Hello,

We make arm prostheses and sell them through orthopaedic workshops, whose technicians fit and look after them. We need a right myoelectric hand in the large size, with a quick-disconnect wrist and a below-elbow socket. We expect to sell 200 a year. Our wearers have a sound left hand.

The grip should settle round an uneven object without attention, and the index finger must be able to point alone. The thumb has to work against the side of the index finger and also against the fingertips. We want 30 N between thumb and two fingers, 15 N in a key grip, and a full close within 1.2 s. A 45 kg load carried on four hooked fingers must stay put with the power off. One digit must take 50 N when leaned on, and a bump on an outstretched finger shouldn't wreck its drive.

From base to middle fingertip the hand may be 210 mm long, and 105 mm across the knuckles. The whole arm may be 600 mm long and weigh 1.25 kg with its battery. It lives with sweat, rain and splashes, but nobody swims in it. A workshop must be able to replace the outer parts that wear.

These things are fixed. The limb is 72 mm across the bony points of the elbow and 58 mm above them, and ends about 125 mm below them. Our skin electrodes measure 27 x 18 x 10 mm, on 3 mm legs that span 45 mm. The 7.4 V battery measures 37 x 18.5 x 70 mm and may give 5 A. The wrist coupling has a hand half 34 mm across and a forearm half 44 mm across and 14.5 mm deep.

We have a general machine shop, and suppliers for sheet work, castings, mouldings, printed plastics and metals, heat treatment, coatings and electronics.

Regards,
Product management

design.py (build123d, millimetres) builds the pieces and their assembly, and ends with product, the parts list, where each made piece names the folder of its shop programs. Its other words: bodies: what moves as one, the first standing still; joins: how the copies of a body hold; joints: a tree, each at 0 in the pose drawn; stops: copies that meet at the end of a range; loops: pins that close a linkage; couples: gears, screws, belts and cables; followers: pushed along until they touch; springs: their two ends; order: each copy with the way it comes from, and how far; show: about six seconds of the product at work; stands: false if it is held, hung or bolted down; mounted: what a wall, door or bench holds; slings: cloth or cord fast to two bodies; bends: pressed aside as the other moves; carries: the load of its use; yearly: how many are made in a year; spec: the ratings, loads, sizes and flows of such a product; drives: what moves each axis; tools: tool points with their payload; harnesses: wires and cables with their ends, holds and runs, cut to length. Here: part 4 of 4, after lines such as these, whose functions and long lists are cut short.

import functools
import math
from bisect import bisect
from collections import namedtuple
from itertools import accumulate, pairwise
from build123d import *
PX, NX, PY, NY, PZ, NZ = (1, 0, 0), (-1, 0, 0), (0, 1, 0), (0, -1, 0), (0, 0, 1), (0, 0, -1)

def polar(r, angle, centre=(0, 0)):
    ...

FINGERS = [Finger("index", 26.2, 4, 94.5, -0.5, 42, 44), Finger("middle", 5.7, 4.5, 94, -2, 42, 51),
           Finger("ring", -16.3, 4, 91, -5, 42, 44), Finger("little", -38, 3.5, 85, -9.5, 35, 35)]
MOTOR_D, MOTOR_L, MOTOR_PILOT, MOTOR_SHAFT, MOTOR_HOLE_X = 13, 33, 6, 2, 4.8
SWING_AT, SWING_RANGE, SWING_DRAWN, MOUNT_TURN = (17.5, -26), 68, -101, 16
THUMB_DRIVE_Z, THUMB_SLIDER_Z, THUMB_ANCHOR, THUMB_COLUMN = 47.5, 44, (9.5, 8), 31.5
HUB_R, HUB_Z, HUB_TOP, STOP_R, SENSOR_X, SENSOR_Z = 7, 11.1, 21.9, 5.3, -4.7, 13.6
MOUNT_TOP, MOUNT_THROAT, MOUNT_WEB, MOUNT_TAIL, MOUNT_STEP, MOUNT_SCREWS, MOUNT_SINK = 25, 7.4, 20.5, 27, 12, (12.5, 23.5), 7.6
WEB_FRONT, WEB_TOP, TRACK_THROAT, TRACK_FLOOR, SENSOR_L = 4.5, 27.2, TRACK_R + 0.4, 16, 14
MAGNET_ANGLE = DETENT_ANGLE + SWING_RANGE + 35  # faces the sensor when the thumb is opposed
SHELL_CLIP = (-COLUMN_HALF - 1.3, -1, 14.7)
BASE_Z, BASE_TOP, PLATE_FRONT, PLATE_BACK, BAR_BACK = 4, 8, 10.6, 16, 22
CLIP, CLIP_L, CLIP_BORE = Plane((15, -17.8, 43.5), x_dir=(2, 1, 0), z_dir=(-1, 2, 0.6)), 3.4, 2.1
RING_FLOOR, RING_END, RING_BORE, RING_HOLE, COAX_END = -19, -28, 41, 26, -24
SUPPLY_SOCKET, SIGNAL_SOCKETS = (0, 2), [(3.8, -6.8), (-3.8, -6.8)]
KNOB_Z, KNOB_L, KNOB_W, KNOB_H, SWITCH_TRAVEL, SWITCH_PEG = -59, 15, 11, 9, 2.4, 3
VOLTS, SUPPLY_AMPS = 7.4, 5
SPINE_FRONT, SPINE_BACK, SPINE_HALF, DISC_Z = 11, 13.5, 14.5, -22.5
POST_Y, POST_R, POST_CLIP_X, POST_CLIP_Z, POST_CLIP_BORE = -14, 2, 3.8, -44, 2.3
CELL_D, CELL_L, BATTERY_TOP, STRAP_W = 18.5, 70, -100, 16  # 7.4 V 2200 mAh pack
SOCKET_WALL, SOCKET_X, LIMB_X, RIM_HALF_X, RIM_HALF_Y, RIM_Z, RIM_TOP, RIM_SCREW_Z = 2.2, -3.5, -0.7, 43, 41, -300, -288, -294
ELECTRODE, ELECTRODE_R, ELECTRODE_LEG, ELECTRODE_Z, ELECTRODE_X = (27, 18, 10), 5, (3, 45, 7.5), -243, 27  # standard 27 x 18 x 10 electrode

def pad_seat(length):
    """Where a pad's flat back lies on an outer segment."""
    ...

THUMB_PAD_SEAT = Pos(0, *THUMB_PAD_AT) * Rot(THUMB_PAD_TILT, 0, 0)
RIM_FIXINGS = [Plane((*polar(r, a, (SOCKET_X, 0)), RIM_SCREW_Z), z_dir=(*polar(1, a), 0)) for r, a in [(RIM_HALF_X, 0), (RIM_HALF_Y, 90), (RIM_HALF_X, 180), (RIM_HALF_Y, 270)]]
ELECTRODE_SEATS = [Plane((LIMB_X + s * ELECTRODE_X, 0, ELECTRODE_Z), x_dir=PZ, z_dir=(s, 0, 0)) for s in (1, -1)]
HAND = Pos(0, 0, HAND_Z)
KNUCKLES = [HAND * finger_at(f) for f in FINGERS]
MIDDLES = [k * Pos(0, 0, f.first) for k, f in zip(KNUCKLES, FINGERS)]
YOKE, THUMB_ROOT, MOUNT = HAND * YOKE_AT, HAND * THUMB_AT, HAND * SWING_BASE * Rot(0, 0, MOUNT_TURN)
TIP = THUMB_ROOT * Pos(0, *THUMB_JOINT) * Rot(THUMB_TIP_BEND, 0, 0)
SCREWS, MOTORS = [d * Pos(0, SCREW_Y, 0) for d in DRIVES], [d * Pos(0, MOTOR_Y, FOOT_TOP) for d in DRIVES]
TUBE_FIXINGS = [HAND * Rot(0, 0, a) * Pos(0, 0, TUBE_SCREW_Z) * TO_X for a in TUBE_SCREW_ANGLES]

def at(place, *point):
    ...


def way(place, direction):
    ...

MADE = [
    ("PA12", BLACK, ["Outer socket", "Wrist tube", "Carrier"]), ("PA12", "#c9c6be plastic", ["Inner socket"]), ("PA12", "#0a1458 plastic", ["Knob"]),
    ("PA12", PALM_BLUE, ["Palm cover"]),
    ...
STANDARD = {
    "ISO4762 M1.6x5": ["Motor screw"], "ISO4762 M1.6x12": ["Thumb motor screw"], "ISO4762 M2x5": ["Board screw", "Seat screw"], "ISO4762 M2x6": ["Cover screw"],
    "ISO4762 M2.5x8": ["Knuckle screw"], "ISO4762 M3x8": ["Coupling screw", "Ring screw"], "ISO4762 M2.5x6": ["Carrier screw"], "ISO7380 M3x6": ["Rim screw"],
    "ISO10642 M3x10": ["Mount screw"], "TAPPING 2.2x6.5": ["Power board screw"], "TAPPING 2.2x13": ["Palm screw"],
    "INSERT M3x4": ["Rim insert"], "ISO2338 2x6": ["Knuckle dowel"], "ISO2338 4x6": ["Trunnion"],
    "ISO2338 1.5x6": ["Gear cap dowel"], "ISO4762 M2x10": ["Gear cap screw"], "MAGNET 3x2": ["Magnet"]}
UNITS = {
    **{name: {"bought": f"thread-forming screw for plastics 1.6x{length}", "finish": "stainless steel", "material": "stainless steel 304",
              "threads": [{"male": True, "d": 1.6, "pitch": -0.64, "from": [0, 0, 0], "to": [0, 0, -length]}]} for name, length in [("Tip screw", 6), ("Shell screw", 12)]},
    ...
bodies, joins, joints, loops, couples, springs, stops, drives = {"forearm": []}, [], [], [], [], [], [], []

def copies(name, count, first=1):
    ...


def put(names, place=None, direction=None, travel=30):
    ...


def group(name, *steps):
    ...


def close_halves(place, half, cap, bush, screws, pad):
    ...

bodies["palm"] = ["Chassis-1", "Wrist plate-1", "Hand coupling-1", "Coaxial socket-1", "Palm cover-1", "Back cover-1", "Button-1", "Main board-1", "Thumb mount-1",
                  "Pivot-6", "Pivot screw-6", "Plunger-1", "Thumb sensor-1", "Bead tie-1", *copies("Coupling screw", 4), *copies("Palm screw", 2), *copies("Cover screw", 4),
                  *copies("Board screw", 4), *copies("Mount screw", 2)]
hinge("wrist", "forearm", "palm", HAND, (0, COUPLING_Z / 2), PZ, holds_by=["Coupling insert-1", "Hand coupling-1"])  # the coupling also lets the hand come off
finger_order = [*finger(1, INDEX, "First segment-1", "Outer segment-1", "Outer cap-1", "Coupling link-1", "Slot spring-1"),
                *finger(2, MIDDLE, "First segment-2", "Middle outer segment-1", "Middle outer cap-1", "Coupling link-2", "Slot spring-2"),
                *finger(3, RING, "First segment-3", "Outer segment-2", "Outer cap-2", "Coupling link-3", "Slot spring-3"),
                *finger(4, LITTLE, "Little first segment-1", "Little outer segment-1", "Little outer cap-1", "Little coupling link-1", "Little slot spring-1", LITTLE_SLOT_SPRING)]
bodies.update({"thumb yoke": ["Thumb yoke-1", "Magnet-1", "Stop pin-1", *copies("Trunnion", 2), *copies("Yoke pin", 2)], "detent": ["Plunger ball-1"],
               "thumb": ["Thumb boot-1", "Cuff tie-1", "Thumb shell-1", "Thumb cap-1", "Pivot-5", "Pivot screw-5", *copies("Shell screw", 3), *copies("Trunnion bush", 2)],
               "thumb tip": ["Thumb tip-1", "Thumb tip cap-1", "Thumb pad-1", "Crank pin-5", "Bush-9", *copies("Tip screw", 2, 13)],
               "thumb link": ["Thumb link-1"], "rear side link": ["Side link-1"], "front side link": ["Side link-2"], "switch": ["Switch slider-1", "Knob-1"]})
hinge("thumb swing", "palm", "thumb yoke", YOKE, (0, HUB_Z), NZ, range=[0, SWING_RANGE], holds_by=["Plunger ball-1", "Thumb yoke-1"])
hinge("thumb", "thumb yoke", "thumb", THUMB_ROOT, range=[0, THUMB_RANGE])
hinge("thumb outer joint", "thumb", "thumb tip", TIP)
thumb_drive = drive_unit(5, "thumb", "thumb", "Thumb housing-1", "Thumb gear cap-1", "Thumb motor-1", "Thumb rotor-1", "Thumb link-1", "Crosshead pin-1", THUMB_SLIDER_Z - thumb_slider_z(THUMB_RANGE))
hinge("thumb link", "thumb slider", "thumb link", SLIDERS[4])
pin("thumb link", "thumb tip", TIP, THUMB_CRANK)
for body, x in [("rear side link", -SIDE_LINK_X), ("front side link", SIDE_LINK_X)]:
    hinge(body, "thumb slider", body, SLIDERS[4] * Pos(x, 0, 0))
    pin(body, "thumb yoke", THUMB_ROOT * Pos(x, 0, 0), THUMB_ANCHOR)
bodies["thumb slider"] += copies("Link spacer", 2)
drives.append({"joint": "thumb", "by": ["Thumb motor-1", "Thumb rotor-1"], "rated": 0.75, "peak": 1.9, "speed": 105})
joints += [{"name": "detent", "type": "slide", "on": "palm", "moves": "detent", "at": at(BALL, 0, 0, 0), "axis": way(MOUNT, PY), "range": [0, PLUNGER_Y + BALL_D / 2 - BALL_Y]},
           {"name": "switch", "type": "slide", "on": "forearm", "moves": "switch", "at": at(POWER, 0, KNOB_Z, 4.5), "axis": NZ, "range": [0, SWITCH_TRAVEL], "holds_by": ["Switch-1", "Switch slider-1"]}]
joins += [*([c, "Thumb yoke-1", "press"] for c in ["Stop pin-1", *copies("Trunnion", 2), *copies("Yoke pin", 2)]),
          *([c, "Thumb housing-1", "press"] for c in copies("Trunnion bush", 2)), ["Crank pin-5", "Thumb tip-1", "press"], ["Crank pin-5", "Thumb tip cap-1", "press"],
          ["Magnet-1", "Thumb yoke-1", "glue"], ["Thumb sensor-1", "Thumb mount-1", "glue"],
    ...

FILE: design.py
hand_order = [
    *thumb_drive,
    group("thumb tip", put("Thumb tip-1"), *close_halves(TIP, "Thumb tip-1", "Thumb tip cap-1", "Bush-9", copies("Tip screw", 2, 13), "Thumb pad-1")),
    *(group(half.lower(), put(f"{half}-1"), put(f"Side link-{n}", THUMB_ROOT, (0, THUMB_ANCHOR[0], THUMB_ANCHOR[1] - THUMB_SLIDER_Z), 40)) for n, half in enumerate(["Thumb shell", "Thumb cap"], 1)),
    group("thumb body", put("@thumb drive"), put("Link spacer-1", THUMB_ROOT, NX, 10), put("Link spacer-2", THUMB_ROOT, PX, 10),
          put("Trunnion bush-1", THUMB_ROOT, NX, 10), put("Trunnion bush-2", THUMB_ROOT, PX, 10),
          put("@thumb shell", THUMB_ROOT, NX, 20), put("@thumb cap", THUMB_ROOT, PX, 20), put(copies("Shell screw", 3), THUMB_ROOT, PX, 20),
          put("@thumb tip", THUMB_ROOT, PZ, 20), put("Pivot-5", TIP, NX, 20), put("Pivot screw-5", TIP, PX, 10), put("Crank pin-5", TIP, PX, 20)),
    group("thumb", put("Thumb yoke-1"), put("Magnet-1", YOKE, (*polar(1, MAGNET_ANGLE), 0), 10), put("Stop pin-1", YOKE, PZ, 30), put("@thumb body", THUMB_ROOT, PZ, 40),
          put(["Trunnion-1", "Yoke pin-1"], YOKE, NX, 10), put(["Trunnion-2", "Yoke pin-2"], YOKE, PX, 10)),
    group("thumb mount", put("Thumb mount-1"), put(["Plunger-1", "Plunger ball-1"], MOUNT, PY, 20), put("Thumb sensor-1", MOUNT, PY, 20)),
    group("back cover", put("Back cover-1"), put("Button-1", HAND, PY, 15)),
    group("power board", put("Power board-1"), put(["Switch-1", "Switch slider-1"], HAND, PX, 15), put("Charging socket-1", HAND, PX, 15)),
    put("Chassis-1"), *finger_order,
    put("@thumb mount", HAND, NY, 50), put(copies("Mount screw", 2), MOUNT, NZ, 15),
    put("Wrist plate-1", HAND, NZ, 15), put(["Coupling insert-1", "Hand coupling-1"], HAND, NZ), put(copies("Coupling screw", 4), HAND, NZ),
    put("Wrist ring-1", HAND, NZ), put(copies("Ring screw", 3), HAND, NZ, 20),
    put(["Coaxial plug-1", "Coaxial socket-1"], HAND, NZ, 40), put("Main board-1", HAND, PY), put(copies("Board screw", 4), HAND, PY, 15),
    put("Palm cover-1", HAND, NY, 80), put(copies("Palm screw", 2), HAND, PY, 15),
    put("@thumb", MOUNT, NY), *({"put": [c], "path": [way(MOUNT, (0, 0, rise)), way(MOUNT, (-20, -20, 0))]} for c, rise in [("Pivot-6", 16.5), ("Pivot screw-6", -6.3)]),
    put("@back cover", HAND, PY), put(copies("Cover screw", 4), HAND, PY, 20),
    put("Thumb boot-1", THUMB_ROOT, PZ, 140), {"put": ["Bead tie-1", "Cuff tie-1"], "in_place": "tied"},
    put("Carrier-1", HAND, NZ), put(copies("Carrier screw", 3), HAND, NZ, 20),
    put("@power board", HAND, PX), put(copies("Power board screw", 2), HAND, PX, 20), put("Battery-1", HAND, NY), {"put": ["Battery strap-1"], "in_place": "tied"}]
order = [
    *(step for step in hand_order if "group" in step), group("hand", *(step for step in hand_order if "put" in step)),
    group("outer socket", put("Outer socket-1"), put("Wrist tube-1", HAND, PZ, 25), put("Knob seal-1", HAND, PX, 10)),
    put("Inner socket-1"), *(put(c, p.location, PZ, 10) for c, p in zip(copies("Rim insert", 4), RIM_FIXINGS)),
    *(put(c, p.location, PZ, 15) for name in ("Electrode seal", "Electrode") for c, p in zip(copies(name, 2), ELECTRODE_SEATS)),
    put("@outer socket", HAND, PZ, 125), *(put(c, p.location, PZ, 10) for c, p in zip(copies("Rim screw", 4), RIM_FIXINGS)),
    put("@hand", HAND, PZ, 170), *(put(c, p, PZ, 10) for c, p in zip(copies("Tube screw", 6), TUBE_FIXINGS)), put(["Knob-1", "Port plug-1"], HAND, PX, 15)]

# ======== Wiring
# VBAT  7.4 V, 5 A: battery > Battery lead > 5 A resettable fuse > slide switch, which cuts all drives > Supply lead > coaxial plug > Wrist lead > main board.
# CHARGE 1 A from the hand's own two-cell charger: keyed socket > 1.1 A resettable fuse > blocking diode > switch, when off > battery.
# NTC   the pack's thermistor > Battery lead > the socket's third pole, so that the charger stops outside 0 to 45 C.
# FEED  7.4 V, 4 mA: VBAT > 220 ohm on the power board, which holds any fault to 38 mA > Supply lead > the coaxial plug's electrode sockets.
# +3V3  100 mA from the main board's regulator: controller, radio, encoders, thumb sensor.
# Index and thumb motors: bridge U2; middle: U3; ring and little: U4. Each chops at 2 A, the thumb's at 1.7 A.
#       The controller reads all five shunts and keeps their sum to 5 A: 1 A a digit in a fist, 2 A each for index and middle against the locked thumb in tripod.
#       It zeroes each encoder by opening the digit slowly until the current rises at the nut's stop.
#       Each digit's lead takes its motor and its encoder to the main board. The lead screws need no brakes.
# Electrodes: on FEED; OPEN and CLOSE cross the wrist to the controller's converter.
# Thumb sensor: Sensor lead to input OPPOSED. The button presses key SW1 on the main board.

harnesses = []
NUMBERED = {"keyed": "by the digit's number on plug and socket"}


def flying_leads(copy, place, point, out, row, pitch):
    return {"on": copy, "by": "lead", "at": at(place, *point), "out": way(place, out), "row": way(place, row), "pitch": pitch}


def harness(name, after, source, target, run, wires, holds=None, cover=None):
    """wires: net, size and amps, from pin 1 on."""
    via = ["from", *(at(HAND, *step) if isinstance(step, tuple) else step for step in run), "to"]
    harnesses.append({"name": name, "after": after, "ends": {"from": source, "to": target}, "holds": holds or {}, "runs": [{"via": via, "cover": cover} if cover else via],
                      "wires": [[net, f"from.{k}", f"to.{k}", size, amps] for k, (net, size, amps) in enumerate(wires, 1)]})


def main_socket(n):
    return {"board": "Main board-1", "ref": f"J{n}"}


def coaxial_socket(kind, point, **more):
    return {"on": "Coaxial plug-1", "by": kind, "at": at(HAND, *point, COAX_END), "out": NZ, **more}


def motor_wires(name, power, signal):
    """Two wires and two contacts share each motor lead's current, 0.7 A without end."""
    return [*[(f"{name}_OUT1", f"{power} red", 0.35)] * 2, *[(f"{name}_OUT2", f"{power} black", 0.35)] * 2,
            ("+3V3", f"{signal} orange", 0.01), ("GND", f"{signal} grey", 0.01), (f"{name}_A", f"{signal} yellow", 0.001), (f"{name}_B", f"{signal} white", 0.001)]


for n, (f, socket, run) in enumerate(zip(FINGERS, (3, 5, 6, 7), [[24, (24, 18, 70)], [25, (4, 19.5, 70)], [22, (-14.2, 18.5, 68.5)], [22, (-33.5, 16, 65), (-28.5, 19.5, 65)]]), 1):
    harness(f"{f.name.capitalize()} lead", "Main board-1", flying_leads(f"Finger motor-{n}", MOTORS[n - 1], (0, MOTOR_D / 2, MOTOR_L - 2), PY, PX, 0.72),
            {**main_socket(socket), **NUMBERED}, run, motor_wires(f.name, "AWG30 PTFE", "AWG32 PTFE"))
harness("Thumb lead", "Pivot screw-6", flying_leads("Thumb motor-1", MOTORS[4], (0, 0, MOTOR_L), PZ, PX, 0.66), {**main_socket(4), **NUMBERED},
        [30, at(THUMB_ROOT, -4, 8, 33), at(THUMB_ROOT, -5.8, 0.5, 28), "thumb", 50, at(THUMB_ROOT, -5.8, -4, 7), at(THUMB_ROOT, -5, -10, 2), (22, -24, 42), "palm",
         63, (16.5, 4, 49), (16.5, 9, 60), (15, 16, 66), (11, 20, 64.5)], motor_wires("thumb", "AWG32 flex", "AWG32 flex"),
        {"thumb": {"by": "Thumb shell-1", "at": at(THUMB_ROOT, *SHELL_CLIP), "along": way(THUMB_ROOT, NZ)},
         "palm": {"by": "Palm cover-1", "at": at(HAND, *CLIP.origin), "along": way(CLIP.location, PZ)}})
harness("Sensor lead", "Main board-1", flying_leads("Thumb sensor-1", MOUNT, (SENSOR_X, MOUNT_THROAT + SENSOR_L, SENSOR_Z), PY, PX, 0.7), main_socket(2), [48, (2.5, 0, 13.5), (-1.5, -1, 22), (1, 3, 28), (6, 7.5, 24)],
        [("+3V3", "AWG32 PTFE orange", 0.005), ("GND", "AWG32 PTFE grey", 0.005), ("OPPOSED", "AWG32 PTFE white", 0.001)])
harness("Wrist lead", "Main board-1", flying_leads("Coaxial socket-1", HAND, (0, 0, BASE_TOP), PZ, PX, 1.5), main_socket(1), [42, (-4, -4, 16), (-13, -6, 17), (-10, 2, 19)],
        [*[("VBAT", "AWG24 silicone red", SUPPLY_AMPS / 2)] * 2, *[("GND", "AWG24 silicone black", SUPPLY_AMPS / 2)] * 2, ("OPEN", "AWG28 silicone white", 0.001), ("CLOSE", "AWG28 silicone yellow", 0.001)])
harness("Supply lead", "@power board", {"board": "Power board-1", "ref": "J2", "out": NX}, coaxial_socket("JST VH 3", SUPPLY_SOCKET, row=NY), [21, (1, 1, -40)],
        [("GND", "AWG20 silicone black", SUPPLY_AMPS), ("VBAT", "AWG20 silicone red", SUPPLY_AMPS), ("FEED", "AWG22 silicone orange", 0.004)])
harness("Battery lead", "Battery strap-1", flying_leads("Battery-1", HAND, (-13, SPINE_FRONT - CELL_D / 2, BATTERY_TOP), PZ, NY, 2.2), {"board": "Power board-1", "ref": "J1"}, [21, (-13, 1, -88)],
        [("GND", "AWG20 silicone black", SUPPLY_AMPS), ("NTC", "AWG22 silicone white", 0.001), ("CELLS", "AWG20 silicone red", SUPPLY_AMPS)])
for n, (signal, side) in enumerate([("CLOSE", 1), ("OPEN", -1)]):
    harness(f"{signal.capitalize()} electrode lead", "Electrode-2", flying_leads(f"Electrode-{n + 1}", HAND * ELECTRODE_SEATS[n].location, (10, 0, ELECTRODE[2]), (1, 0, 0.6), PY, 0.8),
            coaxial_socket("JST ZH 3", SIGNAL_SOCKETS[n], row=PX, keyed="by the sleeve's colour"),
            [32, "liner", 215, (14 * side, -14, -170), (7 * side, -15, -120), (14 * side, -12, -75), "post", 24],  # the slack lets the wrist come off the socket
            [("FEED", "AWG26 PTFE red", 0.002), (signal, "AWG26 PTFE white", 0.001), ("GND", "AWG26 PTFE black", 0.002)],
            {"liner": {"by": "tape", "on": "Inner socket-1", "at": at(HAND, LIMB_X + side * 27.2, 0, -207), "along": (-0.1 * side, 0, 1)},
             "post": {"by": "Carrier-1", "at": at(HAND, side * POST_CLIP_X, POST_Y, POST_CLIP_Z), "along": PZ}}, "grey sleeve" if n else "sleeve")


OPEN = {"thumb": 0, **{f.name: 0 for f in FINGERS}}
PADS = {**{f"Finger pad-{n}": m * pad_seat(f.outer) for n, (m, f) in enumerate(zip(MIDDLES, FINGERS), 1)}, "Thumb pad-1": TIP * THUMB_PAD_SEAT}
LATERAL, OPPOSED = {"thumb swing": 0}, {"thumb swing": SWING_RANGE}
product = {
    "name": "Myoelectric hand with wrist and forearm socket",
    "yearly": 200,  # of this size and side
    "pieces": {**{name: {"folder": name.lower().replace(" ", "_"), "material": material, "finish": finish} for material, finish, names in MADE for name in names},
               **{name: {"bought": size} for size, names in STANDARD.items() for name in names}, **UNITS},
    "bodies": bodies, "joins": joins, "joints": joints, "loops": loops, "couples": couples, "springs": springs, "drives": drives,
    "followers": [{"joint": "detent", "between": ["Plunger ball-1", "Thumb yoke-1"], "toward": -1}],
    "stops": [*stops, *({"joint": "thumb swing", "at": end, "between": ["Stop pin-1", "Thumb mount-1"]} for end in (0, SWING_RANGE)),
              *({"joint": "switch", "at": end, "between": ["Switch slider-1", "Switch-1"]} for end in (0, SWITCH_TRAVEL))],
    "slings": [["Thumb boot-1", "palm", "thumb"]],  # a rubber gaiter, fast to both, that folds and stretches
    "bends": [["Thumb boot-1", c] for c in ("Thumb yoke-1", "Magnet-1")],  # the magnet lies flush in the yoke's hub
    "tools": [{"on": pad, "at": at(seat, 0, -4, 12), "payload_kg": 1} for pad, seat in PADS.items()],  # lifted within a second on peak current; the screw then holds it
    "carries": [{"on": [*copies("First segment", 3), "Little first segment-1"], "newtons": 440, "way": PZ}],  # the pull of 45 kg; its moment on the hooked fingers stands under "loads"
    "harnesses": harnesses,
    "order": order,
    "show": [{"move": {**LATERAL, "middle": 78, "ring": 80, "little": 76}, "seconds": 0.9},  # pointing
             {"move": {**LATERAL, "index": 76}, "seconds": 0.8},  # hook grip
             {"move": {**LATERAL, "index": 48, "thumb": 21.5}, "seconds": 0.7},  # key grip
             {"move": {**LATERAL, **OPEN}, "seconds": 0.9},
             {"move": {**OPPOSED, "wrist": 70}, "seconds": 0.9},
             {"move": {**OPPOSED, "index": 40, "middle": 36, "ring": 78, "little": 76, "thumb": 17}, "seconds": 0.9},  # tripod grip
             {"move": {**OPPOSED, "wrist": -50}, "seconds": 0.9},
             {"move": {**OPPOSED, **OPEN}, "seconds": 0.9},
             {"move": {**LATERAL, "wrist": 0}, "seconds": 0.7}],
    "stands": False, "mounted": ["Inner socket-1"],  # worn on the residual limb
    "spec": {"grams": 1150, "volts": VOLTS,  # 1111 g of pieces, and 40 g for leads and the boards' parts
             "loads": [*({"on": pad, "newtons": 50, "way": way(PADS[pad], PY)} for pad in ("Finger pad-2", "Thumb pad-1")),  # leaning on one digit
                       *({"on": bodies[f"{f.name} first"][0], "newtons": 110, "way": way(k, PY), "at": at(k, 0, -8, 30)} for f, k in zip(FINGERS, KNUCKLES))]},  # the 45 kg in a hook grip, 30 mm from the knuckles: 220 N in each screw
}
